Exercise physiology groups at universities train rats and mice at set speeds and slopes. They need a benchtop treadmill on which several animals run side by side, each in its own lane. An animal that lags must meet a mild electric stimulus at the rear of its lane. Staff must see every animal, reach each lane separately, and change between rats and mice without tools. Urine, hair and droppings are washed off daily with water and mild detergent, and what touches the animals has to come off for this.

The treadmill plugs into the laboratory's controller. That has a three-phase motor driver with Hall inputs (24 V, 60 W, 10-pole socket) and an isolated source of 160 V pulses with eight switched returns (12-pole socket).

The maker is a small sheet-metal and machine shop for laboratory instruments. Its volume pays for no moulds or press tools, and one fitter builds each machine with hand tools.

| Subject | Target or limit |
|---|---|
| Animals | four rats of up to 500 g, or eight mice; 2 kg in all |
| Lane width at the floor | at least 85 mm for rats, 35 mm for mice |
| Running length, headroom | at least 300 mm, 90 mm |
| Running speed | 5 to 80 m/min |
| Slope, set by hand | 3° down to 20° up, readable to 2° |
| Current through an animal | at most 2 mA |
| Rat springing off the stimulus area | 2.5 times its weight |
| Hand resting on the front edge | 100 N; the slope must hold |
| Space at any slope, lids shut, without cables | 600 wide, 650 deep, 600 mm high |
| Mass | at most 30 kg, carried by two people |
| Volume | 30 a year |

---

**What loads the machine**

The animals are light; the belt's tension and people's hands are not. A rat springing off the stimulus area pushes with 0.5 × 9.81 × 2.5 = 12.3 N. The tilting deck with its animals weighs down its front with a moment that I estimate at 30 N m about a rear pivot. At a lift point 310 mm ahead of the pivot that is 97 N. A hand of 100 N on the front edge, 386 mm ahead, adds 125 N. I size the slope mechanism for 230 N.

**One belt under four lanes**

Four separate belts would each have to be tensioned and steered, and would give every lane two belt edges to cover. One belt, 414 mm wide, runs under all lanes, and clear dividers stand 1.5 mm above it. At a pitch of 107 mm, dividers of 5 mm leave 102 mm for a rat. A removable 3 mm divider drops into grooves to make two mouse lanes. One lid over a whole rat lane would open both of them at once, so each mouse lane has a lid of its own, 52.5 mm wide. Only the two outermost lanes have a belt edge. A bevelled strip covers it and takes 9 mm of the floor there.

The lanes are 442 mm long, about 100 mm of which is stimulus grid. The rollers stand 334 mm apart. Between them the belt slides on an aluminium bed, which holds it up under a rat's feet without more rollers to clean. The model shows the bed painted; the PTFE coating that it should get isn't specified there yet.

**Keeping a short, wide belt on its rollers**

A guide strip under the belt would need a special belt and grooves in rollers and bed. I use crowned rollers instead: aluminium tube turned to 50 mm, with an arc that falls 0.3 mm on the radius to the ends. A belt that takes 2 N/mm of width at 1%, stretched by 0.5% on average, pulls 2 × 0.5 × 414 = 414 N in each run, so 414 N on each bearing. By 5wL⁴/384EI that bows a tube by 0.10 mm, which leaves most of the crown. More tension would eat it up, so the take-ups serve for steering and for a belt that has grown.

The idler turns on sealed 6001 bearings round a fixed axle. On each side an M6 screw draws the axle along a slot, 6 mm forward and 8 mm back from its normal place.

**The drive**

The controller settles the motor's 60 W; at 3,000 rpm that is 0.19 N m. A 5:1 gearhead gives 600 rpm, and π × 0.05 × 600 = 94 m/min. After losses it gives 0.85 N m rated and 1.3 N m peak. I allow 30 N of drag at the belt for bed, seals and animals that brake, which is 30 × 0.025 = 0.75 N m. The peak needs 52 N of grip, little beside 414 N in each run.

A motor in line with the roller would add its 106 mm outside the bearing housing and take the machine past 600 mm in width. So the motor hangs under the deck and drives through a 1:1 toothed belt at 170 mm centres, inside a clear guard. The shelf that carries it is also its roof against drips.

**Tilting about the drive roller**

A pivot midway between the rollers would halve the jack's travel, but the deck would almost balance there and no longer rest firmly on the jack. At 20° it would also drop the deck's rear end by 99 mm, where the waste tray needs room; a pivot at the drive roller drops it by 42 mm. I therefore make the roller's bearing housings the deck's trunnions. Each turns in an acetal bush in an upright, and a retaining ring keeps the upright on it.

For the lift, a vertical screw would need 125 mm of travel within the 160 mm under the lift bar. That leaves 35 mm for nut, thrust bearing, pad and a bevel pair to bring the knob out to the side. A scissor jack folds flat and has its screw already pointing sideways. Arms of 130 mm, swinging from 18° to 69°, cover -5° to +25° of slope. At the lowest position 230 N on top pulls the screw with 230 / tan 18° = 708 N. An M12 screw has a lead angle of 2.9°, below the friction angle of steel on bronze, so it stays where it is left.

The lift bar slides on an acetal pad, and a hook reaches over it. Near the top of the range the hook covers only the bar's front part; there a pin on the deck meets an upright at 26°.

**A grid that washes and stays electrically dry**

The grid has 48 stainless rods of 3.5 mm at 8 mm pitch, alternately live and return. A cross bar under their tips would stiffen them but collect hair and droppings, so they stand free for about 100 mm. With a rat on two rods, each sees 6.1 × 100 / 4.21 = 145 MPa, against 350 MPa proof stress for bright-drawn wire. I estimate that the tips sink 1.8 mm of the 2.7 mm that they have over the belt.

The rods are pressed into an acetal carrier, which comes off by two thumb screws. Neither board nor cable goes to the wash: spring contacts that reach through an acetal plate touch the rods' tails. The carrier's sill falls forward at 30°, so it still drains at 25° of slope, and behind the cage it rises as an apron in one piece. An air gap of 2 mm round the contacts drains to the tray. One 91 kΩ resistor feeds each rat lane: 160 V / 91 kΩ = 1.76 mA.

**Thirty machines without moulds**

Flat aluminium plates, 7.94 mm at the sides, are cut by laser, then drilled and tapped in jigs. Four cross bars with milled ends and a dowel at each end set the frame square. Jack arms are laser-cut steel channels, bent and zinc plated. The cage is laser-cut acrylic, annealed before bonding, with walls of 100 mm for headroom. A formed cage would need a tool, and would still need flat lids. The grid carrier is milled from plate because its apron and sill must have no joint. The waste tray is folded stainless steel with welded ends.

Motor, gearhead, belts, bearings, hinges, latches, knobs and spring contacts are bought.

**Cables, assembly and service**

Two cables, of nine and ten cores, end in keyed plugs of 10 and 12 poles for the controller's two sockets. Both lie in loose loops, since the motor's outlet moves about 100 mm with the slope. Earth leads join motor, deck and base, and the grid's cover has its own.

The jack is built on the base. The deck is built on its near side plate: bars, bed, rollers, belt, then the far plate. It is lowered with both uprights already on it and screwed from below. Pulleys, toothed belt, contacts, grid, tray and cage follow. Cage, mouse dividers, grid and tray come off for washing. Changing the running belt means lifting the deck off the base and taking off its far upright and side plate; the dowels bring the frame back square.

**Check against the brief**

- **Animals and lane width:** met, with four rat lanes or eight mouse lanes. The worst rat lane has 94 mm at the floor, the worst mouse lane 42 mm.
- **Reaching each lane separately:** met, with a lid to each of the eight mouse lanes, which has its own hinge, knob and turn button; a rat's lane has two to open.
- **Seeing every animal:** met, through walls, dividers and lids of clear acrylic.
- **Changing between rats and mice:** met without tools; once the lids are open, the four mouse dividers lift out by hand.
- **Running length and headroom:** met, with about 320 mm of flat belt, and 109 mm under the screw heads or 97 mm over the grid.
- **Speed:** the top is met by ratio at 94 m/min. Belt drag and smooth running at 5 m/min are to be tested.
- **Slope:** met, -5° to +25°, with a mark at every degree.
- **Current:** met, at 1.76 mA. It would take 2 mA × 91 kΩ = 182 V, 14% more than the source's 160 V, to reach the limit. Resistors of 82 kΩ would reach it at 164 V, and the brief doesn't promise that the source stays within 2%.
- **Rat springing off:** met on two rods. One rod that takes all 12.3 N will touch the belt, though at 292 MPa it does not take a set. This stays open: it would sink 3.6 mm, where a rod of 4 mm would sink about 3.6 × (3.5 / 4)⁴ = 2.1 mm. The thicker rods are not in the model.
- **Hand on the front:** held by the screw at rest; creep under vibration is to be tested.
- **Space:** met. Width is 545 mm at 25°, depth 577 mm at -5°, height 538 mm at 25°.
- **Mass:** estimated at 22 to 25 kg, to be weighed. The base has four handles, so two people lift about 12.5 kg each at most, the one on the motor's side slightly more than the other.
- **Volume:** met; no piece needs a mould or a press tool.
- **Washing:** met for cage, grid and tray, missed for the running belt. It touches the animals too, but stays on and is wiped in place. Question to the buyer, to be answered before release: is that enough? If not, the belt needs a joint that opens with a pull-out pin, and take-ups that slacken by hand and return to their setting, to be tested on the 50 mm rollers for steering and trapped hair.

The belt joint and the take-ups that slacken by hand are not in the model.

Some weak spots remain. The full slope range takes 87 turns of the knob. At 25° the jack screw's end stands 14 mm past the base. With the mouse divider out, a lid's inner edge has nothing under it ahead of the rear wall, and only the hinge keeps a pressed corner from sinking; if it gives under a hand in a trial, it must be a stiffer one. The belt has only 3 mm to drift on each side before it leaves the rollers, so its centring needs a monthly look. Whether the crown keeps so short and wide a belt within that is to be proved by a long run before release.

design.py (build123d, millimetres) builds the pieces and their assembly, and ends with product, the parts list, where each made piece names the folder of its shop programs. Its other words: bodies: what moves as one, the first standing still; joins: how the copies of a body hold; joints: a tree, each at 0 in the pose drawn; stops: copies that meet at the end of a range; loops: pins that close a linkage; couples: gears, screws, belts and cables; followers: pushed along until they touch; cables: drawn only; order: each copy with the way it comes from, and how far; show: about six seconds of the product at work; carries: the load of its use; yearly: how many are made in a year; spec: the ratings, loads, sizes and flows of such a product; drives: what moves each axis; tools: tool points with their payload; unit: two parts of one bought reducer or screw. Part 1 of 3:

FILE: design.py
"""Benchtop treadmill for four rats or eight mice, with a stimulus grid and a scissor jack for the slope."""
from collections import namedtuple
from math import acos, asin, atan2, cos, degrees, hypot, pi, radians, sin, sqrt, tan

from build123d import *


# x runs across the belt (the drive side is "near", -x), y toward the grid. Sizes of the deck and of all that it
# carries count from the front top corner of the side plates. Metal is inch stock: 7.94 for 8

# ---- base
BASE_W, BASE_FRONT, BASE_REAR, BASE_T, FOOT_H = 524, 57, 555, 4.76, 10
BASE_TOP = FOOT_H + BASE_T
FEET = [(s * x, y) for x, y in ((245, 70), (128, 287), (200, 540)) for s in (-1, 1)] + [(0, 112)]
HANDLE_SPAN, HANDLE_H, HANDLE_D = 100, 22, 7
HANDLES = [(s * 254, y) for y in (195, 485) for s in (-1, 1)]
BASE_EARTH = (190, 440)
BASE_SPARE = (-183, 321)
PIVOT_Y, PIVOT_Z = 380, 238
UPRIGHT_W, UPRIGHT_IN, UPRIGHT_SCREWS = 80, 225.5, (-28, 0, 28)
UPRIGHT_DOWELS, FOOT_STOCK = (-14, 14), 1  # the foot's edge is milled square
SLOPE, SLOPE_MIN, SLOPE_MAX = -3, -5, 25  # as it stands, and its range
SWING_LIMIT, SWING_PIN_D, SWING_PIN_LEN, SWING_PIN_DROP = 26, 6, 20, 36  # a pin meets the far upright at that slope

# ---- deck frame
PLATE_T, SIDE_OUT, SIDE_LEN, SIDE_H = 7.94, 220, 500, 85
SIDE_IN = SIDE_OUT - PLATE_T
BAR_T, BED_BAR_W, BED_BAR_PITCH, BED_BARS = 12.7, 25.4, 16, (91, 310)
END_BAR_H, END_BAR_PITCH, REAR_BAR_Z = 31.75, 16, -29
FRONT_BAR = (BAR_T / 2, END_BAR_H / 2 - SIDE_H)
REAR_BAR = (SIDE_LEN - BAR_T / 2, REAR_BAR_Z)
LIFT_BAR, LIFT_BAR_D = (68, -78.5), 14.287
CAGE_STOP_Y = 450
NAMEPLATE, NAMEPLATE_SIZE = (158, -49), (93, 20, 0.46)

# ---- rollers and belt
ROLLER_D, ROLLER_LEN, ROLLER_Z, IDLER_Y, DRIVE_Y = 50, 420, -39, 44, 378
TUBE_D, TUBE_WALL, PLUG_D, PLUG_LEN, PRESS = 50.8, 3.175, 45, 16, 0.05
CROWN = 0.3  # on the radius, one arc from end to end; the belt's pull bows a roller by 0.12 at most
HOLLOW_D, HOLLOW_DEPTH = 36, 11  # in the journals' plugs
BELT_W, BELT_T = 414, 1.5
BELT_TOP = ROLLER_Z + ROLLER_D / 2 + BELT_T
BED_T, BED_W, BED_FRONT, BED_REAR, BED_SCREWS = 3.04, 422, 68, 360, (-190, -65, 65, 190)
BED_TOP, BED_BEVEL, BED_SINK = ROLLER_Z + ROLLER_D / 2 - 0.5, 0.8, 0.3
BED_BAR_Z = BED_TOP - BED_T - BAR_T / 2
BEARING_BORE, BEARING_D, BEARING_W, BEARING_RELIEF = 12, 28, 8, 24  # 6001-2RS
COLLAR_D, COLLAR_LEN, ROLLER_FLOAT = 16, SIDE_IN - ROLLER_LEN / 2, 0.4
SPIGOT_D, FLANGE_D, FLANGE_T, FLANGE_PCD = 35, 58, 3.4, 46
BUSH_D, BUSH_FLANGE_D, BUSH_FLANGE_T = 39, 47, 1.5
RING_WASHER_D, RING_WASHER_T, RING_PLAY = 45, 1, 0.3  # outside each upright, under the trunnion's ring
RING_D, RING_T, RING_GROOVE, RING_LAND = 33, 1.5, 1.6, 2.5  # DIN 471, 35 x 1.5
RING_X = UPRIGHT_IN + PLATE_T + RING_WASHER_T + RING_PLAY
AXLE_D, AXLE_END, AXLE_FLATS = 20.637, 232, 10  # the belt's pull cocks its bearing seats by 2 arc minutes
BELT_FREE, BELT_PULL = 820, 2  # N a mm of width at 1%: stretched by 0.56% in the middle and 0.39% at the edges, it pulls 420 N a bearing
SLACK, STRETCH = 8, 6
BLOCK_FRONT, BLOCK_REAR, BLOCK_H, BLOCK_WINDOW = 10, 72, 28, (23, 35, 22)
BLOCK_SCREWS = [(y, s * 9) for y in (18, 65) for s in (-1, 1)]
SLOT_LEN, SLOT_Y = BEARING_BORE + SLACK + STRETCH, (SLACK - STRETCH) / 2
TAKE_UP_X = SIDE_OUT + BAR_T / 2

# ---- drive: HTD 5M, 24 teeth on both pulleys, belt 460 long
DRIVE_CENTRES, DRIVE_SLANT, TOOTH_PITCH, PULLEY_TEETH = 170, 35, 5, 24
PULLEY_D = PULLEY_TEETH * TOOTH_PITCH / pi - 1.14
PULLEY_IN, PULLEY_W, PULLEY_FLANGE_D, PULLEY_BORE, TOOTHED_W = 240, 14, 43, 10, 9
KEY, KEY_LEN, KEY_DEPTH = 3, 12, 1.8  # DIN 6885
SHAFT_Y = DRIVE_Y - DRIVE_CENTRES * cos(radians(DRIVE_SLANT))
MOTOR_Z = ROLLER_Z - DRIVE_CENTRES * sin(radians(DRIVE_SLANT))
MOTOR_FACE, MOTOR_SQUARE, MOTOR_PCD, SHAFT_OFFSET, MOTOR_PILOT = 222, 80, 94, 15, 34
GEARHEAD_LEN, MOTOR_FLANGE, MOTOR_LEN, GEAR_RATIO = 42, 10, 64, 5
MOTOR_Y = SHAFT_Y + SHAFT_OFFSET
MOTOR_BOLTS = [(a * MOTOR_PCD / sqrt(8), b * MOTOR_PCD / sqrt(8)) for a in (-1, 1) for b in (-1, 1)]
SHELF_T, SHELF_OUT, SHELF_FRONT, SHELF_REAR, SHELF_SCREWS = 6.35, 231, 141, 320, (156, 230, 305)
SHELF_UNDER, SHELF_WINDOW = -SIDE_H - SHELF_T, (-100, 195, 158, 297, 20)  # the shelf roofs the motor
BRACKET_T, BRACKET_W, BRACKET_FOOT, BRACKET_TRAVEL = 3.04, 132, 44, (-3, 8)
BRACKET_SCREWS = [(x, s * 52) for x in (16, 34) for s in (-1, 1)]
BRACKET_X = BRACKET_T - MOTOR_FACE
GUARD_IN, GUARD_T, GUARD_DEPTH, RIM_T, GUARD_R = 257, 4, 18, 3, 25
GUARD_FACET, FACET_R = 18, 6
GUARD_BACK, GUARD_NOSE, GUARD_LOW, GUARD_HIGH, RIM_START, RIM_SEAM = -30, 214, -29, 43, 8, 1
BACK_PLATE_T, BACK_PLATE_HOLE = 2, 38
BACK_PLATE_IN = GUARD_IN - GUARD_DEPTH - BACK_PLATE_T
GUARD_PILLARS = [(69, 34), (109, 34)]

# ---- jack
JACK_Y, JACK_T, ARM_LEN, JACK_GAP = 78, 1.9, 130, 0.3
UPPER_W = 32.2
LOWER_W = UPPER_W + 2 * (JACK_T + JACK_GAP)
JACK_FOOT_W = LOWER_W + 2 * (JACK_T + JACK_GAP)
ARM_EYE, ARM_EDGE, ARM_WEB = 12.7, 8, (6, ARM_LEN - 14)
ARM_DEPTH = ARM_EYE + 2 * JACK_T
WEB_HOLE_D, WEB_HOLES = 12, (60, 80, 100)  # in the lower arms
MODULE, SECTOR_TEETH, BACKLASH = 2, 15, 0.3
PIN_X = MODULE * SECTOR_TEETH / 2
PIN_D, PIN_PLAY, PIN_HEAD, CLIP_D, CLIP_T, CLIP_PLAY = 8, 0.2, (12.7, 2), 6, 0.7, 0.6
FOOT_PIN_Z, JACK_FOOT_LEN, JACK_FOOT_CHEEK, JACK_BOLT_X = 43, 150, 50, 62
HEAD_RISE, HEAD_LEN, PAD_T, PAD_SCREW_X = 26, 56, 15, 16
HOOK_T, HOOK_REACH, HOOK_PLAY, HOOK_SCREWS = 1.21, 20, 0.4, [(s * 18, -8) for s in (-1, 1)]
TRUNNION_D, TRUNNION_FLATS, TRUNNION_SEAT = 19.05, 15, 25
CIRCLIP_D, CIRCLIP_T, CIRCLIP_GROOVE, CIRCLIP_AT = 18, 1.2, 1.3, LOWER_W / 2 + 0.3  # DIN 471, 19 x 1.2
TRUNNION_W = 2 * (CIRCLIP_AT + CIRCLIP_GROOVE + 2)
SCREW_D, SCREW_LEAD, SCREW_REACH, SCREW_END_D, SCREW_END_LEN = 12, 1.75, 338, 10, 44
THRUST_D, THRUST_W, STOP_D, STOP_W = 24, 9, 20, 8  # bearing 51100
FORK_D, FORK_LEN, FORK_PIN, FORK_SLOT, FORK_BOLT, TONGUE = 22.225, 46, 10, 26, 36, 8
EXTENSION_D, EXTENSION_LEN, KNOB_D, KNOB_T, KNOB_HUB, KNOB_SEAT = 12.7, 72, 56, 15, 12, 18

# ---- cage
LANE_PITCH, LANES, WALL_T, PANEL_T, MOUSE_T = 107, 4, 8, 5, 3
LANE_X = [(k - (LANES - 1) / 2) * LANE_PITCH for k in range(LANES)]
LID_X = [x + s * LANE_PITCH / 4 for x in LANE_X for s in (-1, 1)]  # a lid to each mouse lane, two to a rat's
DIVIDER_X = [(k - LANES / 2) * LANE_PITCH for k in range(1, LANES)]
CAGE_OUT, CAGE_H, CAGE_FRONT, CAGE_REAR, SKIRT = SIDE_OUT + 1, 100, -8, 475, -58
CAGE_IN = CAGE_OUT - WALL_T
LANE_FRONT, LANE_REAR, LANE_FLOOR, LANE_WALL_FOOT, REAR_WALL_FOOT = 25, CAGE_REAR - WALL_T, BELT_TOP + 1.5, -14, 11
GROOVE, MOUSE_STOP, MOUSE_PLAY, STOP_CUT = 3, 15, 0.6, (8, 3.2)
DIVIDER_PLAY, LEAD_IN, NOTCH_W, NOTCH_H = 0.4, 3, 8, 5.5  # the sheet is extruded acrylic to ISO 7823-2, within 5% of its thickness
GRIP_BAR, LOCATOR = (42, 187, 10), (112, 272, -5, 14)
EDGE_STRIP_W, EDGE_STRIP_TOP, EDGE_STRIP_REAR = 9, 12, 362  # it covers the gap beside the belt
LID_TOP, LID_SPLIT, LID_GAP = CAGE_H + PANEL_T, 248, 1
LANE_KNOB_Y, FRONT_KNOB_Y, BUTTON_Y, BUTTON_TAIL, BUTTON_TIP, BUTTON_W = 269, 205, 236, 14, 13, 14  # the outermost buttons turn clear of the keepers
Hinge = namedtuple("Hinge", "t knuckle")
STEEL_HINGE, CLEAR_HINGE, FRONT_HINGES = Hinge(1, 2.5), Hinge(3, 3.5), (-LANE_PITCH, LANE_PITCH)
HINGE_W, HINGE_LEAF, HINGE_EDGE, WALL_SCREW_X, LID_SCREW_X = 44, 15, 10.5, 15, 9  # the screws are staggered, so that their heads pass each other
BUTTON_STUD, SPRING_ROOM, HEAD_NOTCH = 4, 1, (12, 4)
LATCH_Y, LATCH_Z, LATCH_OUT, LATCH_HOLE, KEEPER_HOLES, BAIL_SWING = 212, 74, 6, (3.2, 11), (11, 17), 188

# ---- grid, tray and scale
ROD_D, ROD_PITCH, RODS_A_LANE, ROD_Z, ROD_R, ROD_DIP, ROD_CHAMFER = 3.5, 8, 12, 1, 8, 60, 0.5
ROD_GAP = 2.7  # over the belt; a rat of 500 g that springs off two rods lowers their tips by 1.8
ROD_X = [x + (k - (RODS_A_LANE - 1) / 2) * ROD_PITCH for x in LANE_X for k in range(RODS_A_LANE)]
TAIL_LEN, TAIL_T, TAIL_SLOT, TAIL_SLOT_R = 3, 2.8, 5.4, 1.2  # a flat on each rod's tail keeps its tip upright
CARRIER_W, CARRIER_LOW, CARRIER_SCREWS = 423, -38, (-120, 120)
SILL_Z, SILL_DEPTH, SILL_FALL = 5, WALL_T + 1, SLOPE_MAX + 5  # the carrier's top under the rear wall drains forward at every slope
CARRIER_DOWELS, INSERT_D, INSERT_LEN = [(s * 150, -20) for s in (-1, 1)], 6, 10
CONTACT_T, CONTACT_HIGH, CONTACT_SCREWS, CONTACT_HOLE = 8, 62, (-180, 180), 3
AIR_GAP, AIR_LOW, AIR_HIGH, DRAIN_W, DRAINS = 2, -12, 32, 12.7, (-80, 0, 80)  # round the contacts, and from there down to the tray
CONTACT_REAR = SIDE_LEN - BAR_T
CARRIER_REAR = CONTACT_REAR - CONTACT_T
CARRIER_T = CARRIER_REAR - LANE_REAR
BOARD_W, BOARD_LOW, BOARD_HIGH, BOARD_T, BOARD_LIFT = 418, -8, 32, 1.6, 3
BOARD_POSTS, TERMINAL = [(x, 9) for x in (-200, *DIVIDER_X, 200)], (0, 26)
COVER_ROOM, COVER_PILLARS = 25, [(s * x, z) for x, z in ((50, 39), (145, 55)) for s in (-1, 1)]  # they carry the open lane lids
COVER_T, COVER_LOW, COVER_EARTH, GLAND_DEPTH, GLAND_Z, GLAND_THREAD = 1.21, -12, (170, 37), 13, 47, 12
COVER_REAR = CONTACT_REAR + COVER_ROOM + COVER_T
TRAY_T, TRAY_W, TRAY_FRONT, TRAY_H, TRAY_TAB = 0.76, 422, 335, 16, 60
RAIL_W, RAIL_OUT, RAIL_FRONT, RAIL_SCREWS = 24, 222, 330, (345, 485)
SCALE_T, SCALE_R, SCALE_ARC, SCALE_SCREWS, POINTER_R = 1.52, (44, 70), (-8, 40), ((50, 33), (64, 33)), 54
POINTER_T, POINTER_DIP, POINTER_SCREWS = 3.04, 15, [(35, s * 4.5) for s in (-1, 1)]

# ---- fasteners
PITCH = {2: 0.4, 2.5: 0.45, 3: 0.5, 4: 0.7, 5: 0.8, 6: 1, 8: 1.25}
TAP_DRILL = {2: 1.6, 2.5: 2.05, 3: 2.5, 4: 3.3, 5: 4.2, 6: 5, 8: 6.8}
CLEARANCE = {2.5: 2.9, 3: 3.4, 4: 4.5, 5: 5.5, 6: 6.6}
SUNK_HEAD = 2.24  # ISO 10642: head over thread diameter
DOWEL_D, DOWEL_LEN, DOWEL_OUT, DOWEL_FIT = 4, 12, 4, 0.02  # ISO 2338
LOCK_WASHER_T = 0.5  # DIN 6798 A

X, Y, Z = Vector(1, 0, 0), Vector(0, 1, 0), Vector(0, 0, 1)
UP, DOWN = (Align.CENTER, Align.CENTER, Align.MIN), (Align.CENTER, Align.CENTER, Align.MAX)
DECK = Pos(0, PIVOT_Y, PIVOT_Z) * Rot(-SLOPE, 0, 0) * Pos(0, -DRIVE_Y, -ROLLER_Z)


def arm_angle(slope):
    """The jack's arms over the horizontal, when the deck stands at that slope."""
    dy, dz, a = DRIVE_Y - LIFT_BAR[0], LIFT_BAR[1] - ROLLER_Z, radians(slope)
    pad_top = PIVOT_Z + dy * sin(a) + dz * cos(a) - LIFT_BAR_D / 2
    return degrees(asin((pad_top - PAD_T - HEAD_RISE - FOOT_PIN_Z) / (2 * ARM_LEN)))


def elbow_x(slope):
    return PIN_X + ARM_LEN * cos(radians(arm_angle(slope)))


ARM_ANGLE, ELBOW_X = arm_angle(SLOPE), elbow_x(SLOPE)
ELBOW_Z = FOOT_PIN_Z + ARM_LEN * sin(radians(ARM_ANGLE))
HEAD_PIN_Z = 2 * ELBOW_Z - FOOT_PIN_Z
FORK_X = -ELBOW_X - TRUNNION_FLATS / 2 - THRUST_W
EXTENSION_X = FORK_X - FORK_SLOT - 1
KNOB_X = EXTENSION_X - EXTENSION_LEN + KNOB_SEAT
STOPS_X = [2 * elbow_x(slope) - ELBOW_X + s * (TRUNNION_FLATS + STOP_W) / 2 for slope, s in ((SLOPE_MAX, -1), (SLOPE_MIN, 1))]


def swing_onto_cover():
    """A lane lid opens until it lies on the rounded top edge of the grid's cover."""
    dy, dz = COVER_REAR - 2 * COVER_T - CAGE_REAR - CLEAR_HINGE.knuckle, LID_TOP + CLEAR_HINGE.knuckle - CONTACT_HIGH + 2 * COVER_T
    return 180 + degrees(atan2(dz, dy) + asin((CLEAR_HINGE.knuckle - 2 * COVER_T) / hypot(dy, dz)))


LANE_SWING = swing_onto_cover()
FRONT_SWING = 270 + 2 * degrees(atan2(STEEL_HINGE.knuckle, LID_TOP + STEEL_HINGE.knuckle - SKIRT))  # it lies on the front panel's lower edge


def polar(r, angle):
    return r * cos(radians(angle)), r * sin(radians(angle))


def on_guard(u, v):
    """Deck y and z of a place u down the slant from the drive roller and v above the line of the pulleys."""
    c, s = polar(1, DRIVE_SLANT)
    return DRIVE_Y - u * c - v * s, ROLLER_Z - u * s + v * c


def on_scale(r, slope):
    """Deck y and z of the place that stands in line with the pointer at that slope."""
    c, s = polar(r, POINTER_DIP - slope)
    return DRIVE_Y + c, ROLLER_Z - s


# ---- features that many pieces have

Drilled = namedtuple("Drilled", "at along d depth tap thread sink blind ream", defaults=(0, 0, 0, False, False))
Flange = namedtuple("Flange", "at along span face")


def clearance(at, along, size, depth, sunk=False):
    return Drilled(Vector(at), along, CLEARANCE[size], depth, sink=round(SUNK_HEAD * size, 1) * sunk)


def tapped(at, along, size, thread, blind=False):
    return Drilled(Vector(at), along, TAP_DRILL[size], thread + 3 * PITCH[size] * blind, size, thread, blind=blind)


def reamed(at, along, d, depth, blind=False):
    return Drilled(Vector(at), along, d, depth, sink=round(d + 0.6, 1), blind=blind, ream=True)


def dowel_seat(at, along):
    """The hole that a dowel is pressed into."""
    return reamed(at, along, DOWEL_D - DOWEL_FIT, DOWEL_LEN - DOWEL_OUT + 0.5, blind=True)


def point_length(d):
    return d / 2 / tan(radians(59))


def drill(holes):
    """Drills, taps and countersinks the part that is being built."""
    for hole in holes:
        with Locations(Plane(hole.at, z_dir=-hole.along)):
            Cylinder(hole.d / 2, hole.depth, align=DOWN, mode=Mode.SUBTRACT)
            if hole.tap:
                Cylinder(hole.tap / 2, hole.thread, align=DOWN, mode=Mode.SUBTRACT)
            elif hole.blind:
                with Locations((0, 0, -hole.depth)):
                    Cone(0, hole.d / 2, point_length(hole.d), align=DOWN, mode=Mode.SUBTRACT)
            if hole.sink:
                Cone(0, hole.sink / 2, hole.sink / 2, align=DOWN, mode=Mode.SUBTRACT)


def rectangle(x0, x1, y0, y1, corner=0):
    with BuildSketch() as sketch:
        with Locations(((x0 + x1) / 2, (y0 + y1) / 2)):
            Rectangle(x1 - x0, y1 - y0)
        if corner:
            fillet(sketch.vertices(), corner)
    return sketch.sketch


def turn(profile):
    """Revolves a profile of (diameter, z) about Z in the part that is being built."""
    with BuildSketch() as sketch:
        Polygon(*[(d / 2, z) for d, z in profile], align=None)
    revolve(Plane.XZ * sketch.sketch, Axis.Z)


def fold(base, flanges, t):
    """A sheet with flanges bent up square, at an inner radius of one thickness. Each stands right of its line."""
    extrude(base, t, dir=Z)
    with BuildSketch() as bend:
        with Locations((0, 2 * t)):
            Circle(2 * t)
            Circle(t, mode=Mode.SUBTRACT)
        Rectangle(2 * t, 2 * t, align=(Align.MAX, Align.MIN), mode=Mode.INTERSECT)
    for at, along, (start, end), face in flanges:
        out = along.cross(Z)
        extrude(Plane(at + along * start, x_dir=-out, z_dir=along) * bend.sketch, end - start, dir=along)
        extrude(Plane(at + out * t + Z * 2 * t, x_dir=along, z_dir=out) * face, t, dir=out)


def hex_socket(across, top, depth):
    with BuildSketch() as sketch:
        RegularPolygon(across / 2, 6, major_radius=False)
    extrude(Plane.XY.offset(top) * sketch.sketch, -depth, mode=Mode.SUBTRACT)


# ---- base

JACK_BOLTS = [(s * JACK_BOLT_X, JACK_Y) for s in (-1, 1)]
HANDLE_SCREWS = [(x, y + s * HANDLE_SPAN / 2) for x, y in HANDLES for s in (-1, 1)]
UPRIGHT_FEET, UPRIGHT_PINS = ([(s * (UPRIGHT_IN + PLATE_T / 2), PIVOT_Y + y) for s in (-1, 1) for y in row] for row in (UPRIGHT_SCREWS, UPRIGHT_DOWELS))
BASE_HOLES = ([tapped((*p, 0), Z, 4, BASE_T) for p in FEET + [BASE_EARTH, BASE_SPARE]]
              + [clearance((*p, 0), Z, 4, BASE_T) for p in HANDLE_SCREWS]
              + [clearance((*p, 0), Z, 5, BASE_T) for p in UPRIGHT_FEET + JACK_BOLTS]
              + [reamed((*p, BASE_T), -Z, DOWEL_D + DOWEL_FIT, BASE_T) for p in UPRIGHT_PINS])


def base_blank():
    return rectangle(-BASE_W / 2, BASE_W / 2, BASE_FRONT, BASE_REAR, 3)


def make_base_plate():
    with BuildPart() as part:
        extrude(base_blank(), BASE_T)
        drill(BASE_HOLES)
    return part.part


UPRIGHT_H = PIVOT_Z - BASE_TOP
POINTER_FIXINGS = [tuple(Vector(p).rotate(Axis.Z, -POINTER_DIP))[:2] for p in POINTER_SCREWS]
UPRIGHT_HOLES = ([tapped((y, -UPRIGHT_H, PLATE_T / 2), Y, 5, 14, blind=True) for y in UPRIGHT_SCREWS]
                 + [dowel_seat((y, -UPRIGHT_H, PLATE_T / 2), Y) for y in UPRIGHT_DOWELS]
                 + [clearance((*p, 0), Z, 3, PLATE_T, sunk=True) for p in POINTER_FIXINGS])


def upright_blank(bore=BUSH_D, height=UPRIGHT_H):
    with BuildSketch() as sketch:
        Rectangle(UPRIGHT_W, height, align=(Align.CENTER, Align.MAX))
        Circle(UPRIGHT_W / 2)
        Circle(bore / 2, mode=Mode.SUBTRACT)
    return sketch.sketch


def make_upright():
    with BuildPart() as part:
        extrude(upright_blank(), PLATE_T)
        drill(UPRIGHT_HOLES)
    return part.part


BUSH_OUTSIDE = [(BUSH_D + 0.08 - 1, PLATE_T), (BUSH_D + 0.08, PLATE_T - 0.5), (BUSH_D + 0.08, 0), (BUSH_FLANGE_D, 0), (BUSH_FLANGE_D, -BUSH_FLANGE_T)]
BUSH_INSIDE = [(SPIGOT_D + 0.25, PLATE_T), (SPIGOT_D + 0.25, 0.5 - BUSH_FLANGE_T), (SPIGOT_D + 1.25, -BUSH_FLANGE_T)]


def make_pivot_bush():
    with BuildPart() as part:
        turn(BUSH_OUTSIDE + BUSH_INSIDE[::-1])
    return part.part


POINTER_HOLES = [tapped((*p, 0), Z, 3, POINTER_T) for p in POINTER_SCREWS]


def pointer_blank():
    with BuildSketch() as sketch:
        half = [(FLANGE_D / 2 + 1.5, 9), (UPRIGHT_W / 2, 9), (UPRIGHT_W / 2, 3.5), (POINTER_R, 0.5)]
        Polygon(*[(r, -z) for r, z in half], *half[::-1], align=None)
    return sketch.sketch


def make_pointer():
    with BuildPart() as part:
        extrude(pointer_blank(), POINTER_T)
        drill(POINTER_HOLES)
    return part.part


# ---- deck frame

BED_BAR_ENDS = [(y + s * BED_BAR_PITCH / 2, BED_BAR_Z) for y in BED_BARS for s in (-1, 1)]
END_BAR_ENDS = [(y, z + s * END_BAR_PITCH / 2) for y, z in (FRONT_BAR, REAR_BAR) for s in (-1, 1)]
BAR_DOWELS = [(y, BED_BAR_Z) for y in BED_BARS] + [FRONT_BAR, REAR_BAR]
FLANGE_SCREWS = [polar(FLANGE_PCD / 2, a) for a in (90, 210, 330)]
SWING_PIN = (DRIVE_Y + ((UPRIGHT_W + SWING_PIN_D) / 2 + SWING_PIN_DROP * sin(radians(SWING_LIMIT))) / cos(radians(SWING_LIMIT)), ROLLER_Z - SWING_PIN_DROP)


def side_plate_blank(bore=SPIGOT_D):
    with BuildSketch() as sketch:
        add(rectangle(0, SIDE_LEN, -SIDE_H, 0, 1))
        with Locations((DRIVE_Y, ROLLER_Z)):
            Circle(bore / 2, mode=Mode.SUBTRACT)
        with Locations((IDLER_Y + SLOT_Y, ROLLER_Z)):
            RectangleRounded(SLOT_LEN, AXLE_FLATS + 0.6, 1.5, mode=Mode.SUBTRACT)
    return sketch.sketch


def side_plate_holes(side):
    """side: -1 near, 1 far. The dowels' holes are blind, in the inner face."""
    face, inward = PLATE_T * (side > 0), Z * -side
    screwed = [(DRIVE_Y + y, ROLLER_Z + z) for y, z in FLANGE_SCREWS] + [(y, ROLLER_Z + z) for y, z in BLOCK_SCREWS]
    near = [(on_guard(*p), 4) for p in GUARD_PILLARS] + [(on_scale(*p), 3) for p in SCALE_SCREWS]
    own = [tapped((*p, face), inward, size, PLATE_T) for p, size in near] if side < 0 else [reamed((*SWING_PIN, face), inward, SWING_PIN_D - DOWEL_FIT, PLATE_T)]
    return ([clearance((*p, face), inward, 4, PLATE_T) for p in BED_BAR_ENDS]
            + [clearance((*p, face), inward, 4, PLATE_T, sunk=True) for p in END_BAR_ENDS]
            + [clearance((*LIFT_BAR, face), inward, 6, PLATE_T)]
            + [tapped((*p, face), inward, 4, PLATE_T) for p in screwed] + own
            + [reamed((*p, PLATE_T - face), -inward, DOWEL_D + DOWEL_FIT, DOWEL_OUT + 1, blind=True) for p in BAR_DOWELS]
            + [tapped((y, -SIDE_H, PLATE_T / 2), Y, 4, 12, blind=True) for y in SHELF_SCREWS + RAIL_SCREWS]
            + [tapped((CAGE_STOP_Y, 0, PLATE_T / 2), -Y, 4, 12, blind=True)])


def make_near_side_plate():
    with BuildPart() as part:
        extrude(side_plate_blank(), PLATE_T)
        drill(side_plate_holes(-1))
    return part.part


def make_far_side_plate():
    with BuildPart() as part:
        extrude(side_plate_blank(), PLATE_T)
        drill(side_plate_holes(1))
    return part.part


def bar_end_holes(pitch):
    return ([tapped((s * SIDE_IN, k * pitch / 2, 0), X * -s, 4, 14, blind=True) for s in (-1, 1) for k in (-1, 1)]
            + [dowel_seat((s * SIDE_IN, 0, 0), X * -s) for s in (-1, 1)])


BED_BAR_HOLES = bar_end_holes(BED_BAR_PITCH) + [tapped((x, 0, BAR_T / 2), -Z, 3, 9, blind=True) for x in BED_SCREWS]
FRONT_BAR_HOLES = bar_end_holes(END_BAR_PITCH)
REAR_BAR_HOLES = (FRONT_BAR_HOLES + [clearance((x, 0, BAR_T / 2), -Z, size, BAR_T) for row, size in ((CARRIER_SCREWS, 5), (CONTACT_SCREWS, 4)) for x in row]
                  + [tapped((0, 0, BAR_T / 2), -Z, 5, BAR_T)])


def make_bed_bar():
    with BuildPart() as part:
        Box(2 * SIDE_IN, BED_BAR_W, BAR_T)
        drill(BED_BAR_HOLES)
    return part.part


def make_front_bar():
    with BuildPart() as part:
        Box(2 * SIDE_IN, END_BAR_H, BAR_T)
        drill(FRONT_BAR_HOLES)
    return part.part


def make_rear_bar():
    with BuildPart() as part:
        Box(2 * SIDE_IN, END_BAR_H, BAR_T)
        drill(REAR_BAR_HOLES)
    return part.part


LIFT_BAR_HOLES = [tapped((0, 0, s * SIDE_IN), Z * -s, 6, 15, blind=True) for s in (-1, 1)]


def make_lift_bar():
    with BuildPart() as part:
        Cylinder(LIFT_BAR_D / 2, 2 * SIDE_IN)
        chamfer(part.edges().filter_by(GeomType.CIRCLE), 0.5)
        drill(LIFT_BAR_HOLES)
    return part.part


BED_HOLES = [Drilled(Vector(x, y, BED_T), -Z, CLEARANCE[3], BED_T, sink=round(SUNK_HEAD * 3 + 2 * BED_SINK, 1)) for x in BED_SCREWS for y in BED_BARS]


def bed_blank():
    return rectangle(-BED_W / 2, BED_W / 2, BED_FRONT, BED_REAR, 3)


def make_slider_bed():
    with BuildPart() as part:
        extrude(bed_blank(), BED_T)
        chamfer(part.edges().group_by(Axis.Z)[-1], BED_BEVEL)
        drill(BED_HOLES)
    return part.part


SHELF_FIXINGS = [(s * (SIDE_OUT - PLATE_T / 2), y) for s in (-1, 1) for y in SHELF_SCREWS]
BRACKET_FIXINGS = [(BRACKET_X + x, MOTOR_Y + y) for x, y in BRACKET_SCREWS]
DECK_EARTHS = [(190, 305), (-70, 305)]
SHELF_HOLES = [clearance((*p, 0), Z, 4, SHELF_T, sunk=True) for p in SHELF_FIXINGS] + [tapped((*p, 0), Z, 4, SHELF_T) for p in BRACKET_FIXINGS + DECK_EARTHS]


def shelf_blank():
    with BuildSketch() as sketch:
        add(rectangle(-SHELF_OUT, SHELF_OUT, SHELF_FRONT, SHELF_REAR, 4))
        add(rectangle(*SHELF_WINDOW), mode=Mode.SUBTRACT)
    return sketch.sketch


def make_motor_shelf():
    with BuildPart() as part:
        extrude(shelf_blank(), SHELF_T)
        drill(SHELF_HOLES)
    return part.part


RAIL_LEN, RAIL_MID = SIDE_LEN - RAIL_FRONT, (SIDE_LEN + RAIL_FRONT) / 2
RAIL_HOLES = [clearance((0, y - RAIL_MID, 0), Z, 4, BED_T) for y in RAIL_SCREWS]


def rail_blank():
    edge = RAIL_OUT - SIDE_OUT + PLATE_T / 2
    return rectangle(edge - RAIL_W, edge, -RAIL_LEN / 2, RAIL_LEN / 2, 2)


def make_tray_rail():
    with BuildPart() as part:
        extrude(rail_blank(), BED_T)
        drill(RAIL_HOLES)
    return part.part


def nameplate_blank():
    length, height, _ = NAMEPLATE_SIZE
    return rectangle(-length / 2, length / 2, -height / 2, height / 2, 1)


def make_nameplate():
    with BuildPart() as part:
        extrude(nameplate_blank(), NAMEPLATE_SIZE[2])
    return part.part


SCALE_HOLES = [clearance((*polar(r, POINTER_DIP - a), 0), Z, 3, SCALE_T) for r, a in SCALE_SCREWS]
SCALE_TICKS = [(polar(POINTER_R + 1, POINTER_DIP - a), polar(POINTER_R + (7 if a % 5 else 12), POINTER_DIP - a)) for a in range(SLOPE_MIN, SLOPE_MAX + 1)]
TICK_W, TICK_DEPTH = 0.15, 0.3


def scale_blank():
    with BuildSketch() as sketch:
        Circle(SCALE_R[1])
        Circle(SCALE_R[0], mode=Mode.SUBTRACT)
        Polygon((0, 0), *[polar(2 * SCALE_R[1], POINTER_DIP - a) for a in SCALE_ARC[::-1]], align=None, mode=Mode.INTERSECT)
        fillet(sketch.vertices(), 2)
    return sketch.sketch


def make_slope_scale():
    with BuildPart() as part:
        extrude(scale_blank(), SCALE_T)
        with BuildSketch(Plane.XY.offset(SCALE_T)):
            for a, b in SCALE_TICKS:
                with Locations((Vector(a) + Vector(b)) / 2):
                    Rectangle((Vector(b) - Vector(a)).length, TICK_W, rotation=degrees(atan2(a[1], a[0])))
        extrude(amount=-TICK_DEPTH, mode=Mode.SUBTRACT)
        drill(SCALE_HOLES)
    return part.part


# ---- rollers: profiles are (diameter, z), from the end that stands out of the chuck

TUBE_BORE = TUBE_D - 2 * TUBE_WALL
TUBE_EDGE = [(ROLLER_D - 2 * CROWN - 1, 0), (ROLLER_D - 2 * CROWN, -0.5)]
TUBE_INSIDE = [(PLUG_D + 1, 0), (PLUG_D, -0.5), (PLUG_D, -PLUG_LEN), (TUBE_BORE, -PLUG_LEN)]


def make_roller_tube():
    half = [(d / 2, z + ROLLER_LEN / 2) for d, z in TUBE_EDGE[::-1] + TUBE_INSIDE]
    corners = half + [(r, -z) for r, z in half[::-1]]
    with BuildPart() as part:
        with BuildSketch(Plane.XZ):
            with BuildLine():
                Polyline(*corners)
                ThreePointArc(corners[-1], (ROLLER_D / 2, 0), corners[0])
            make_face()
        revolve(axis=Axis.Z)
    return part.part


PLUG_OUTSIDE = [(PLUG_D + PRESS, 0), (PLUG_D + PRESS, 0.5 - PLUG_LEN), (PLUG_D + PRESS - 0.4, -PLUG_LEN)]
JOURNAL_END = COLLAR_LEN + BEARING_W + 1.5
SEAT_END = PULLEY_IN + PULLEY_W - ROLLER_LEN / 2
SEAT_START = SEAT_END - PULLEY_W
JOURNAL_D = BEARING_BORE + 0.01  # k5
JOURNAL_ROOT = [(JOURNAL_D, COLLAR_LEN), (COLLAR_D, COLLAR_LEN), (COLLAR_D, 0)] + PLUG_OUTSIDE
JOURNAL_HOLLOW = [(HOLLOW_D, -PLUG_LEN), (HOLLOW_D, HOLLOW_DEPTH - PLUG_LEN), (0, HOLLOW_DEPTH - PLUG_LEN)]
TAIL_JOURNAL = [(BEARING_BORE - 1, JOURNAL_END), (JOURNAL_D, JOURNAL_END - 0.5)] + JOURNAL_ROOT
DRIVE_JOURNAL = [(PULLEY_BORE - 1, SEAT_END), (PULLEY_BORE - 0.02, SEAT_END - 0.5), (PULLEY_BORE - 0.02, SEAT_START), (BEARING_BORE - 1, SEAT_START),
                 (BEARING_BORE - 0.2, SEAT_START - 0.4), (BEARING_BORE - 0.2, JOURNAL_END), (JOURNAL_D, JOURNAL_END - 0.5)] + JOURNAL_ROOT


def keyseat(z):
    with BuildSketch() as sketch:
        SlotOverall(KEY_LEN, KEY)
    extrude(Plane((PULLEY_BORE / 2, 0, z), x_dir=Z, z_dir=X) * sketch.sketch, -KEY_DEPTH, mode=Mode.SUBTRACT)


def make_drive_journal():
    with BuildPart() as part:
        turn([(0, SEAT_END)] + DRIVE_JOURNAL + JOURNAL_HOLLOW)
        keyseat(SEAT_END - PULLEY_W / 2)
    return part.part


def make_tail_journal():
    with BuildPart() as part:
        turn([(0, JOURNAL_END)] + TAIL_JOURNAL + JOURNAL_HOLLOW)
    return part.part


def bearing_seat(length, tight):
    """M7 where the outer ring turns with the roller; H7, and deeper by the roller's float, where it stands still."""
    seat, depth = (BEARING_D - 0.01, BEARING_W) if tight else (BEARING_D + 0.01, BEARING_W + ROLLER_FLOAT)
    return [(seat + 1, 0), (seat, -0.5), (seat, -depth), (BEARING_RELIEF, -depth), (BEARING_RELIEF, -length)]


def make_idler_plug():
    with BuildPart() as part:
        turn(PLUG_OUTSIDE + bearing_seat(PLUG_LEN, tight=True)[::-1])
    return part.part


RING_Z = SIDE_IN - RING_X
HOUSING_LEN = RING_X - SIDE_IN + RING_GROOVE + RING_LAND
HOUSING_SPIGOT = [(SPIGOT_D - 1.03, 0), (SPIGOT_D - 0.03, -0.5), (SPIGOT_D - 0.03, -PLATE_T), (FLANGE_D, -PLATE_T), (FLANGE_D, -PLATE_T - FLANGE_T)]
HOUSING_TRUNNION = [(SPIGOT_D - 1, -HOUSING_LEN), (SPIGOT_D, 0.5 - HOUSING_LEN), (SPIGOT_D, -PLATE_T - FLANGE_T), (FLANGE_D, -PLATE_T - FLANGE_T)]
HOUSING_HOLES = [clearance((*p, -PLATE_T - FLANGE_T), Z, 4, FLANGE_T, sunk=True) for p in FLANGE_SCREWS]


def make_bearing_housing():
    """Its boss is the deck's trunnion. A ring in the groove keeps the upright on it, so that the deck ties both uprights together."""
    with BuildPart() as part:
        turn(HOUSING_SPIGOT[:-1] + HOUSING_TRUNNION[::-1] + bearing_seat(HOUSING_LEN, tight=False)[::-1])
        with Locations((0, 0, RING_Z - RING_GROOVE)):
            add(ring(RING_D, FLANGE_D, RING_GROOVE), mode=Mode.SUBTRACT)
        drill(HOUSING_HOLES)
    return part.part


AXLE_SHOULDER, FLAT_START = ROLLER_LEN / 2 - BEARING_W - 0.2, SIDE_IN - 0.2
AXLE_JOURNAL = [(BEARING_BORE - 1, AXLE_END), (BEARING_BORE - 0.01, AXLE_END - 0.5), (BEARING_BORE - 0.01, AXLE_SHOULDER),  # g6
                (COLLAR_D, AXLE_SHOULDER), (COLLAR_D, AXLE_SHOULDER - 1), (AXLE_D, AXLE_SHOULDER - 3)]
AXLE_HOLES = [tapped((BEARING_BORE / 2, 0, s * TAKE_UP_X), -X, 6, BEARING_BORE) for s in (-1, 1)]


def make_idler_axle():
    with BuildPart() as part:
        turn([(0, AXLE_END)] + AXLE_JOURNAL + [(d, -z) for d, z in AXLE_JOURNAL[::-1]] + [(0, -AXLE_END)])
        with Locations(*[(0, a * (AXLE_FLATS + BEARING_BORE) / 2, b * (FLAT_START + AXLE_END) / 2) for a in (-1, 1) for b in (-1, 1)]):
            Box(BEARING_BORE, BEARING_BORE, AXLE_END - FLAT_START, mode=Mode.SUBTRACT)
        drill(AXLE_HOLES)
    return part.part


BLOCK_HOLES = ([clearance((y - IDLER_Y, z, BAR_T), -Z, 4, BAR_T) for y, z in BLOCK_SCREWS]
               + [clearance((BLOCK_FRONT - IDLER_Y, 0, BAR_T / 2), X, 6, BLOCK_WINDOW[0] - BLOCK_FRONT)])


def block_outline():
    return rectangle(BLOCK_FRONT - IDLER_Y, BLOCK_REAR - IDLER_Y, -BLOCK_H / 2, BLOCK_H / 2, 2)


def block_slot():
    """It guides the axle's flats, and widens for the lock nut that keeps the take-up screw, and for its spanner."""
    front, rear, height = BLOCK_WINDOW
    half = AXLE_FLATS / 2 + 0.05
    with BuildSketch() as sketch:
        add(rectangle(front - IDLER_Y, rear - IDLER_Y, -height / 2, height / 2, 2.7))
        add(rectangle(front - IDLER_Y, SLOT_Y + SLOT_LEN / 2 + 1, -half, half, 2.7))
    return sketch.sketch


def make_take_up_block():
    with BuildPart() as part:
        extrude(block_outline(), BAR_T)
        extrude(block_slot(), BAR_T, mode=Mode.SUBTRACT)
        drill(BLOCK_HOLES)
    return part.part


def endless(centres, inner_d, t, width):
    with BuildPart() as part:
        with BuildSketch():
            with Locations((centres / 2, 0)):
                SlotCenterToCenter(centres, inner_d + 2 * t)
                SlotCenterToCenter(centres, inner_d, mode=Mode.SUBTRACT)
        extrude(amount=width / 2, both=True)
    return part.part


def make_running_belt():
    return endless(DRIVE_Y - IDLER_Y, ROLLER_D, BELT_T, BELT_W)


# ---- drive

BRACKET_DROP = SHELF_UNDER - MOTOR_Z
BRACKET_HOLES = [clearance((-2 * BRACKET_T, y, BRACKET_DROP + z), X, 5, BRACKET_T) for y, z in MOTOR_BOLTS]


def bracket_sheet():
    axis, wide, narrow = BRACKET_DROP - 2 * BRACKET_T, BRACKET_W / 2, MOTOR_SQUARE / 2 + 2
    with BuildSketch() as foot:
        add(rectangle(0, BRACKET_FOOT, -wide, wide))
        fillet(foot.vertices().group_by(Axis.X)[-1], 3)
        with Locations(*[(x, y + sum(BRACKET_TRAVEL) / 2) for x, y in BRACKET_SCREWS]):
            SlotCenterToCenter(BRACKET_TRAVEL[1] - BRACKET_TRAVEL[0], CLEARANCE[4], rotation=90, mode=Mode.SUBTRACT)
    with BuildSketch() as leg:
        half = [(wide, 0), (wide, 14), (narrow, axis - 4), (narrow, axis + narrow)]
        Polygon(*half, *[(-s, h) for s, h in half[::-1]], align=None)
        fillet(leg.vertices().group_by(Axis.Y)[-1], 5)
        with Locations((-SHAFT_OFFSET, axis)):
            Circle(MOTOR_PILOT / 2 + 0.25, mode=Mode.SUBTRACT)
    return foot.sketch, [Flange(Vector(), -Y, (-wide, wide), leg.sketch)], BRACKET_T


def make_motor_bracket():
    with BuildPart() as part:
        fold(*bracket_sheet())
        drill(BRACKET_HOLES)
    return part.part


GUARD_HOLES = [clearance((*p, 0), Z, 4, GUARD_T) for p in GUARD_PILLARS]


def guard_blank(inset=0):
    """Round at the roller, with two facets at the motor."""
    with BuildSketch() as sketch:
        add(rectangle(GUARD_BACK + inset, GUARD_NOSE - inset, GUARD_LOW + inset, GUARD_HIGH - inset))
        chamfer(sketch.vertices().group_by(Axis.X)[-1], GUARD_FACET - inset * (2 - sqrt(2)))
        fillet(sketch.vertices().sort_by(Axis.X)[2:], FACET_R - inset)
        fillet(sketch.vertices().group_by(Axis.X)[0], GUARD_R - inset)
    return sketch.sketch


def make_guard_face():
    with BuildPart() as part:
        extrude(guard_blank(), GUARD_T)
        drill(GUARD_HOLES)
    return part.part


def guard_back_blank():
    with BuildSketch() as sketch:
        add(guard_blank())
        with Locations((0, 0), (DRIVE_CENTRES, 0)):
            Circle(BACK_PLATE_HOLE / 2, mode=Mode.SUBTRACT)
        with Locations(*GUARD_PILLARS):
            Circle(CLEARANCE[4] / 2, mode=Mode.SUBTRACT)
    return sketch.sketch


def make_guard_back():
    with BuildPart() as part:
        extrude(guard_back_blank(), BACK_PLATE_T)
    return part.part


def make_guard_rim():  # it closes on a butt seam
    with BuildPart() as part:
        with BuildSketch():
            add(guard_blank())
            add(guard_blank(RIM_T), mode=Mode.SUBTRACT)
            add(rectangle(RIM_START - RIM_SEAM, RIM_START, 0, GUARD_HIGH), mode=Mode.SUBTRACT)
        extrude(amount=-GUARD_DEPTH)
    return part.part


def make_gearhead():
    with BuildPart() as part:
        extrude(rectangle(-MOTOR_SQUARE / 2, MOTOR_SQUARE / 2, -MOTOR_SQUARE / 2, MOTOR_SQUARE / 2, 5), -GEARHEAD_LEN)
        chamfer(part.faces().sort_by(Axis.Z)[-1].edges(), 1)
        with Locations((SHAFT_OFFSET, 0, 0)):
            Cylinder(MOTOR_PILOT / 2, 3, align=UP)
            Cylinder(6.03, 30, mode=Mode.SUBTRACT)
        with Locations((SHAFT_OFFSET, 0, -14)):
            Cylinder(11.5, 14, align=DOWN, mode=Mode.SUBTRACT)
        with Locations((0, 0, -GEARHEAD_LEN)):
            Cylinder(4.2, 28, align=UP, mode=Mode.SUBTRACT)
            Cylinder(34.03, 2.5, align=UP, mode=Mode.SUBTRACT)
        drill([clearance((*p, 0), -Z, 5, GEARHEAD_LEN) for p in MOTOR_BOLTS])
    return part.part


def make_gearhead_shaft():
    seat, end = PULLEY_IN - MOTOR_FACE, PULLEY_IN + PULLEY_W - MOTOR_FACE
    with BuildPart() as part:
        turn([(0, end), (PULLEY_BORE - 1, end), (PULLEY_BORE - 0.02, end - 0.5), (PULLEY_BORE - 0.02, seat), (12, seat), (12, -14.05), (22, -14.05), (22, -27.95), (0, -27.95)])
        keyseat(end - PULLEY_W / 2)
    return part.part


MOTOR_OUTLET = Vector(*polar(MOTOR_SQUARE / 2 + 5, -50), -42)
MOTOR_EARTH = Vector(-24, 0, -MOTOR_LEN)


def make_motor():
    with BuildPart() as part:
        extrude(rectangle(-MOTOR_SQUARE / 2, MOTOR_SQUARE / 2, -MOTOR_SQUARE / 2, MOTOR_SQUARE / 2, 5), -MOTOR_FLANGE)
        turn([(0, 2), (68, 2), (68, 0), (78, 0), (78, 3 - MOTOR_LEN), (72, -MOTOR_LEN), (0, -MOTOR_LEN)])
        with Locations(Plane(MOTOR_OUTLET, z_dir=polar(1, -50))):
            Cylinder(6, 10, align=DOWN)
        with Locations((0, 0, -10)):
            Cylinder(17.3, 40, align=DOWN, mode=Mode.SUBTRACT)
        with Locations((0, 0, 2)):
            Cylinder(4.03, MOTOR_LEN - 4, align=DOWN, mode=Mode.SUBTRACT)
        drill([tapped((*p, 0), -Z, 5, MOTOR_FLANGE) for p in MOTOR_BOLTS] + [tapped(MOTOR_EARTH, Z, 4, 8)])
    return part.part


def make_motor_rotor():
    with BuildPart() as part:
        turn([(0, 26), (5, 26), (5, 14), (8, 14), (8, -10.05), (34, -10.05), (34, -49.95), (8, -49.95), (8, -57), (0, -57)])
    return part.part


def make_pulley():
    rim = (PULLEY_W - TOOTHED_W) / 2 - 1
    with BuildPart() as part:
        with BuildSketch():
            Circle(PULLEY_D / 2)
            with PolarLocations(PULLEY_D / 2 - 0.6, PULLEY_TEETH):
                Circle(1.55, mode=Mode.SUBTRACT)
        extrude(amount=PULLEY_W)
        with Locations((0, 0, rim / 2), (0, 0, PULLEY_W - rim / 2)):
            Cylinder(PULLEY_FLANGE_D / 2, rim)
        with BuildSketch():
            Circle(PULLEY_BORE / 2)
            Rectangle(PULLEY_BORE / 2 + KEY - KEY_DEPTH + 0.2, KEY + 0.02, align=(Align.MIN, Align.CENTER))
        extrude(amount=PULLEY_W, mode=Mode.SUBTRACT)
        drill([tapped((0, PULLEY_D / 2, PULLEY_W / 2), -Y, 4, PULLEY_D / 2)])
    return part.part


def make_toothed_belt():
    return endless(DRIVE_CENTRES, PULLEY_D, 1.7, TOOTHED_W)


def make_key():
    with BuildPart() as part:
        with BuildSketch():
            SlotOverall(KEY_LEN, KEY)
        extrude(amount=KEY)
    return part.part


# ---- jack

def sector(first):
    """Five involute teeth of the jack's sectors, from that angle on."""
    base, root, tip = PIN_X * cos(radians(20)), PIN_X - 1.25 * MODULE, PIN_X + MODULE
    involute = lambda r: degrees(tan(acos(base / r)) - acos(base / r))
    half = lambda r: degrees((pi * MODULE - BACKLASH) / (4 * PIN_X)) + involute(PIN_X) - involute(r)
    with BuildSketch() as tooth:
        with BuildLine() as flank:
            Line(polar(root - 2, half(base)), polar(base, half(base)))
            ThreePointArc(*[polar(r, half(r)) for r in (base, PIN_X + 0.3, tip)])
            mirror(flank.line, Plane.XZ)
            for r, angle in ((root - 2, half(base)), (tip, half(tip))):
                Line(polar(r, angle), polar(r, -angle))
        make_face()
    with BuildSketch() as sketch:
        with PolarLocations(0, 5, first, 5 * 360 / SECTOR_TEETH):
            add(tooth.sketch)
    return sketch.sketch


def arm_cheek(first_tooth):
    teeth = sector(first_tooth)
    with BuildSketch() as sketch:
        add(rectangle(0, ARM_LEN, 0, ARM_EYE + ARM_EDGE))
        with Locations((0, ARM_EYE), (ARM_LEN, ARM_EYE)):
            Circle(ARM_EYE)
        with Locations((0, ARM_EYE)):
            add(teeth)
            Circle((PIN_D + PIN_PLAY) / 2, mode=Mode.SUBTRACT)
        with Locations((ARM_LEN, ARM_EYE)):
            Circle((TRUNNION_D + PIN_PLAY) / 2, mode=Mode.SUBTRACT)
    return sketch.sketch


def channel(width, web, span, front, rear):
    """The web lies along X. Both cheeks are given as seen from the front."""
    edge = width / 2 - 2 * JACK_T
    return (rectangle(*web, -edge, edge),
            [Flange(Y * -edge, X, span, front), Flange(Y * edge, -X, (-span[1], -span[0]), rear.mirror(Plane.YZ))], JACK_T)


def arm_sheet(width, holes=()):
    """The two cheeks' teeth are half a pitch apart, so that an arm meshes with its own copy, turned round."""
    plain, cheeks, t = channel(width, ARM_WEB, ARM_WEB, arm_cheek(84), arm_cheek(84 + 180 / SECTOR_TEETH))
    with BuildSketch() as web:
        add(plain)
        for x in holes:
            with Locations((x, 0)):
                Circle(WEB_HOLE_D / 2, mode=Mode.SUBTRACT)
    return web.sketch, cheeks, t


def make_lower_arm():
    with BuildPart() as part:
        fold(*arm_sheet(LOWER_W, WEB_HOLES))
    return part.part


def make_upper_arm():
    with BuildPart() as part:
        fold(*arm_sheet(UPPER_W))
    return part.part


def pin_cheek(half_foot, pin_height):
    rise, top = pin_height - 2 * JACK_T, PIN_X + 12
    with BuildSketch() as sketch:
        half = [(half_foot, 0), (half_foot, 8), (top, rise + 11)]
        Polygon(*half, *[(-s, h) for s, h in half[::-1]], align=None)
        fillet(sketch.vertices().group_by(Axis.Y)[-1], 8)
        with Locations((-PIN_X, rise), (PIN_X, rise)):
            Circle((PIN_D + PIN_PLAY) / 2, mode=Mode.SUBTRACT)
    return sketch.sketch


JACK_FOOT_HOLES = [clearance((x, 0, 0), Z, 5, JACK_T) for x, _ in JACK_BOLTS]
JACK_HEAD_HOLES = [clearance((s * PAD_SCREW_X, 0, 0), Z, 4, JACK_T) for s in (-1, 1)]

def jack_foot_sheet():
    cheek = pin_cheek(JACK_FOOT_CHEEK, FOOT_PIN_Z - BASE_TOP)
    return channel(JACK_FOOT_W, (-JACK_FOOT_LEN / 2, JACK_FOOT_LEN / 2), (-JACK_FOOT_CHEEK, JACK_FOOT_CHEEK), cheek, cheek)


def jack_head_sheet():
    cheek, span = pin_cheek(HEAD_LEN / 2, HEAD_RISE), (-HEAD_LEN / 2, HEAD_LEN / 2)
    return channel(LOWER_W, span, span, cheek, cheek)


def make_jack_foot():
    with BuildPart() as part:
        fold(*jack_foot_sheet())
        drill(JACK_FOOT_HOLES)
    return part.part


def make_jack_head():
    with BuildPart() as part:
        fold(*jack_head_sheet())
        drill(JACK_HEAD_HOLES)
    return part.part


PAD_W, PAD_SINK = 40, 2
PAD_HOLES = ([Drilled(Vector(s * PAD_SCREW_X, 0, PAD_T), -Z, CLEARANCE[4], PAD_T, sink=round(SUNK_HEAD * 4, 1) + 2 * PAD_SINK) for s in (-1, 1)]
             + [tapped((x, -PAD_W / 2, PAD_T + z), Y, 4, 11, blind=True) for x, z in HOOK_SCREWS])


def pad_blank():
    return rectangle(-HEAD_LEN / 2, HEAD_LEN / 2, -PAD_W / 2, PAD_W / 2, 3)


def make_jack_pad():
    with BuildPart() as part:
        extrude(pad_blank(), PAD_T)
        drill(PAD_HOLES)
    return part.part


HOOK_HOLES = [clearance((*p, 0), Z, 4, HOOK_T) for p in HOOK_SCREWS]


def hook_sheet():
    """It reaches over the lift bar, so that the deck can't be lifted off the pad, nor the pad be pushed from under it."""
    half, bend = HEAD_LEN / 2, LIFT_BAR_D + HOOK_PLAY - HOOK_T
    with BuildSketch() as web:
        add(rectangle(-half, half, -PAD_T, bend))
        fillet(web.vertices().group_by(Axis.Y)[0], 3)
    with BuildSketch() as lip:
        add(rectangle(-half, half, 0, HOOK_REACH - HOOK_T))
        fillet(lip.vertices().group_by(Axis.Y)[-1], 3)
    return web.sketch, [Flange(Y * bend, -X, (-half, half), lip.sketch)], HOOK_T


def make_jack_hook():
    with BuildPart() as part:
        fold(*hook_sheet())
        drill(HOOK_HOLES)
    return part.part


def pin_profile(grip):
    groove, end = grip + CLIP_PLAY, grip + 4
    return [(PIN_D - 1, end), (PIN_D, end - 0.5), (PIN_D, groove + CLIP_T + 0.1), (CLIP_D, groove + CLIP_T + 0.1), (CLIP_D, groove), (PIN_D, groove),
            (PIN_D, 0), (PIN_HEAD[0], 0), (PIN_HEAD[0], -PIN_HEAD[1])]


def jack_pin(grip):
    with BuildPart() as part:
        turn([(0, grip + 4)] + pin_profile(grip) + [(0, -PIN_HEAD[1])])
    return part.part


def make_foot_pin():
    return jack_pin(JACK_FOOT_W)


def make_head_pin():
    return jack_pin(LOWER_W)


def trunnion(bore):
    with BuildPart() as part:
        end, land = TRUNNION_W / 2, CIRCLIP_AT + CIRCLIP_GROOVE
        half = [(0, end), (TRUNNION_D - 1, end), (TRUNNION_D, end - 0.5), (TRUNNION_D, land), (CIRCLIP_D, land), (CIRCLIP_D, CIRCLIP_AT), (TRUNNION_D, CIRCLIP_AT)]
        turn(half + [(d, -z) for d, z in half[::-1]])
        with Locations(*[(s * (TRUNNION_FLATS + TRUNNION_D) / 2, 0, 0) for s in (-1, 1)]):
            Box(TRUNNION_D, TRUNNION_D, TRUNNION_SEAT, mode=Mode.SUBTRACT)
        Cylinder(bore / 2, TRUNNION_D, rotation=(0, 90, 0), mode=Mode.SUBTRACT)
    return part.part


def make_nut_trunnion():  # tapped M12
    return trunnion(SCREW_D)


def make_thrust_trunnion():
    return trunnion(SCREW_END_D + 0.1)


def make_jack_screw():
    shoulder = TRUNNION_FLATS / 2 + 0.2
    with BuildPart() as part:
        turn([(0, SCREW_REACH), (SCREW_D - 2, SCREW_REACH), (SCREW_D, SCREW_REACH - 1), (SCREW_D, shoulder), (SCREW_END_D - 0.02, shoulder),
              (SCREW_END_D - 0.02, shoulder - SCREW_END_LEN + 0.5), (SCREW_END_D - 1, shoulder - SCREW_END_LEN), (0, shoulder - SCREW_END_LEN)])
        with Locations((0, 0, -TRUNNION_FLATS / 2 - THRUST_W - FORK_PIN)):
            Cylinder(2, SCREW_D, rotation=(0, 90, 0), mode=Mode.SUBTRACT)
    return part.part


FORK_BORE_LEN = 21
FORK_HOLES = [Drilled(Vector(-FORK_D / 2, 0, FORK_PIN), X, 4, FORK_D), clearance((0, -FORK_D / 2, FORK_BOLT), Y, 6, FORK_D)]
FORK_FLATS = 18


def make_jack_fork():
    with BuildPart() as part:
        turn([(0, FORK_BORE_LEN), (SCREW_END_D, FORK_BORE_LEN), (SCREW_END_D, 0.5), (SCREW_END_D + 1, 0), (FORK_D - 1, 0), (FORK_D, 0.5),
              (FORK_D, FORK_LEN - 0.5), (FORK_D - 1, FORK_LEN), (0, FORK_LEN)])
        with Locations((0, 0, FORK_SLOT)):
            Box(FORK_D, TONGUE + 0.1, FORK_LEN, align=UP, mode=Mode.SUBTRACT)
            with Locations(*[(0, s * (FORK_FLATS + FORK_D) / 2) for s in (-1, 1)]):
                Box(FORK_D, FORK_D, FORK_LEN, align=UP, mode=Mode.SUBTRACT)
        drill(FORK_HOLES)
    return part.part


TONGUE_LEN = FORK_LEN - FORK_SLOT
EXTENSION = [(9, EXTENSION_LEN), (9.98, EXTENSION_LEN - 0.5), (9.98, EXTENSION_LEN - KNOB_SEAT), (EXTENSION_D, EXTENSION_LEN - KNOB_SEAT)]
EXTENSION_HOLES = [clearance((0, -TONGUE / 2, FORK_BOLT - FORK_SLOT - 1), Y, 6, TONGUE), Drilled(Vector(-5, 0, EXTENSION_LEN - KNOB_SEAT + KNOB_HUB / 2), X, 4, 10)]


def make_knob_shaft():
    with BuildPart() as part:
        turn([(0, EXTENSION_LEN)] + EXTENSION + [(EXTENSION_D, 0), (0, 0)])
        with Locations(*[(0, s * (TONGUE + EXTENSION_D) / 2) for s in (-1, 1)]):
            Box(EXTENSION_D, EXTENSION_D, TONGUE_LEN, align=UP, mode=Mode.SUBTRACT)
        drill(EXTENSION_HOLES)
    return part.part


def make_star_knob():
    with BuildPart() as part:
        with BuildSketch(Plane.XY.offset(KNOB_HUB)) as star:
            Circle(KNOB_D / 2)
            with PolarLocations(KNOB_D / 2 + 1, 6, 20):
                Circle(9, mode=Mode.SUBTRACT)
            fillet(star.vertices(), 3)
        extrude(amount=KNOB_T)
        fillet(part.edges().group_by(Axis.Z)[-1] + part.edges().group_by(Axis.Z)[0], 2)
        Cylinder(10, KNOB_HUB, align=UP)
        drill([Drilled(Vector(), Z, 10, KNOB_SEAT + 1), Drilled(Vector(-10, 0, KNOB_HUB / 2), X, 4, 20)])
    return part.part


def ring(bore, outside, width):
    with BuildPart() as part:
        Cylinder(outside / 2, width, align=UP)
        Cylinder(bore / 2, width, align=UP, mode=Mode.SUBTRACT)
    return part.part


def make_stop_collar():
    with BuildPart() as part:
        add(ring(SCREW_D, STOP_D, STOP_W))
        drill([tapped((STOP_D / 2, 0, STOP_W / 2), -X, 4, STOP_D / 2)])
    return part.part


# ---- cage

SIDE_WALL_FRONT = CAGE_FRONT + PANEL_T
SIDE_WALL_HOLES = [tapped((LATCH_Y + s * LATCH_HOLE[0], LATCH_Z + LATCH_HOLE[1], 0), Z, 2.5, WALL_T) for s in (-1, 1)]
HINGE_DROP = LID_TOP - HINGE_EDGE


def hinge_holes(places, apart, y, t):
    return [tapped((x + s * apart, y, 0), Z, 2.5, t) for x in places for s in (-1, 1)]
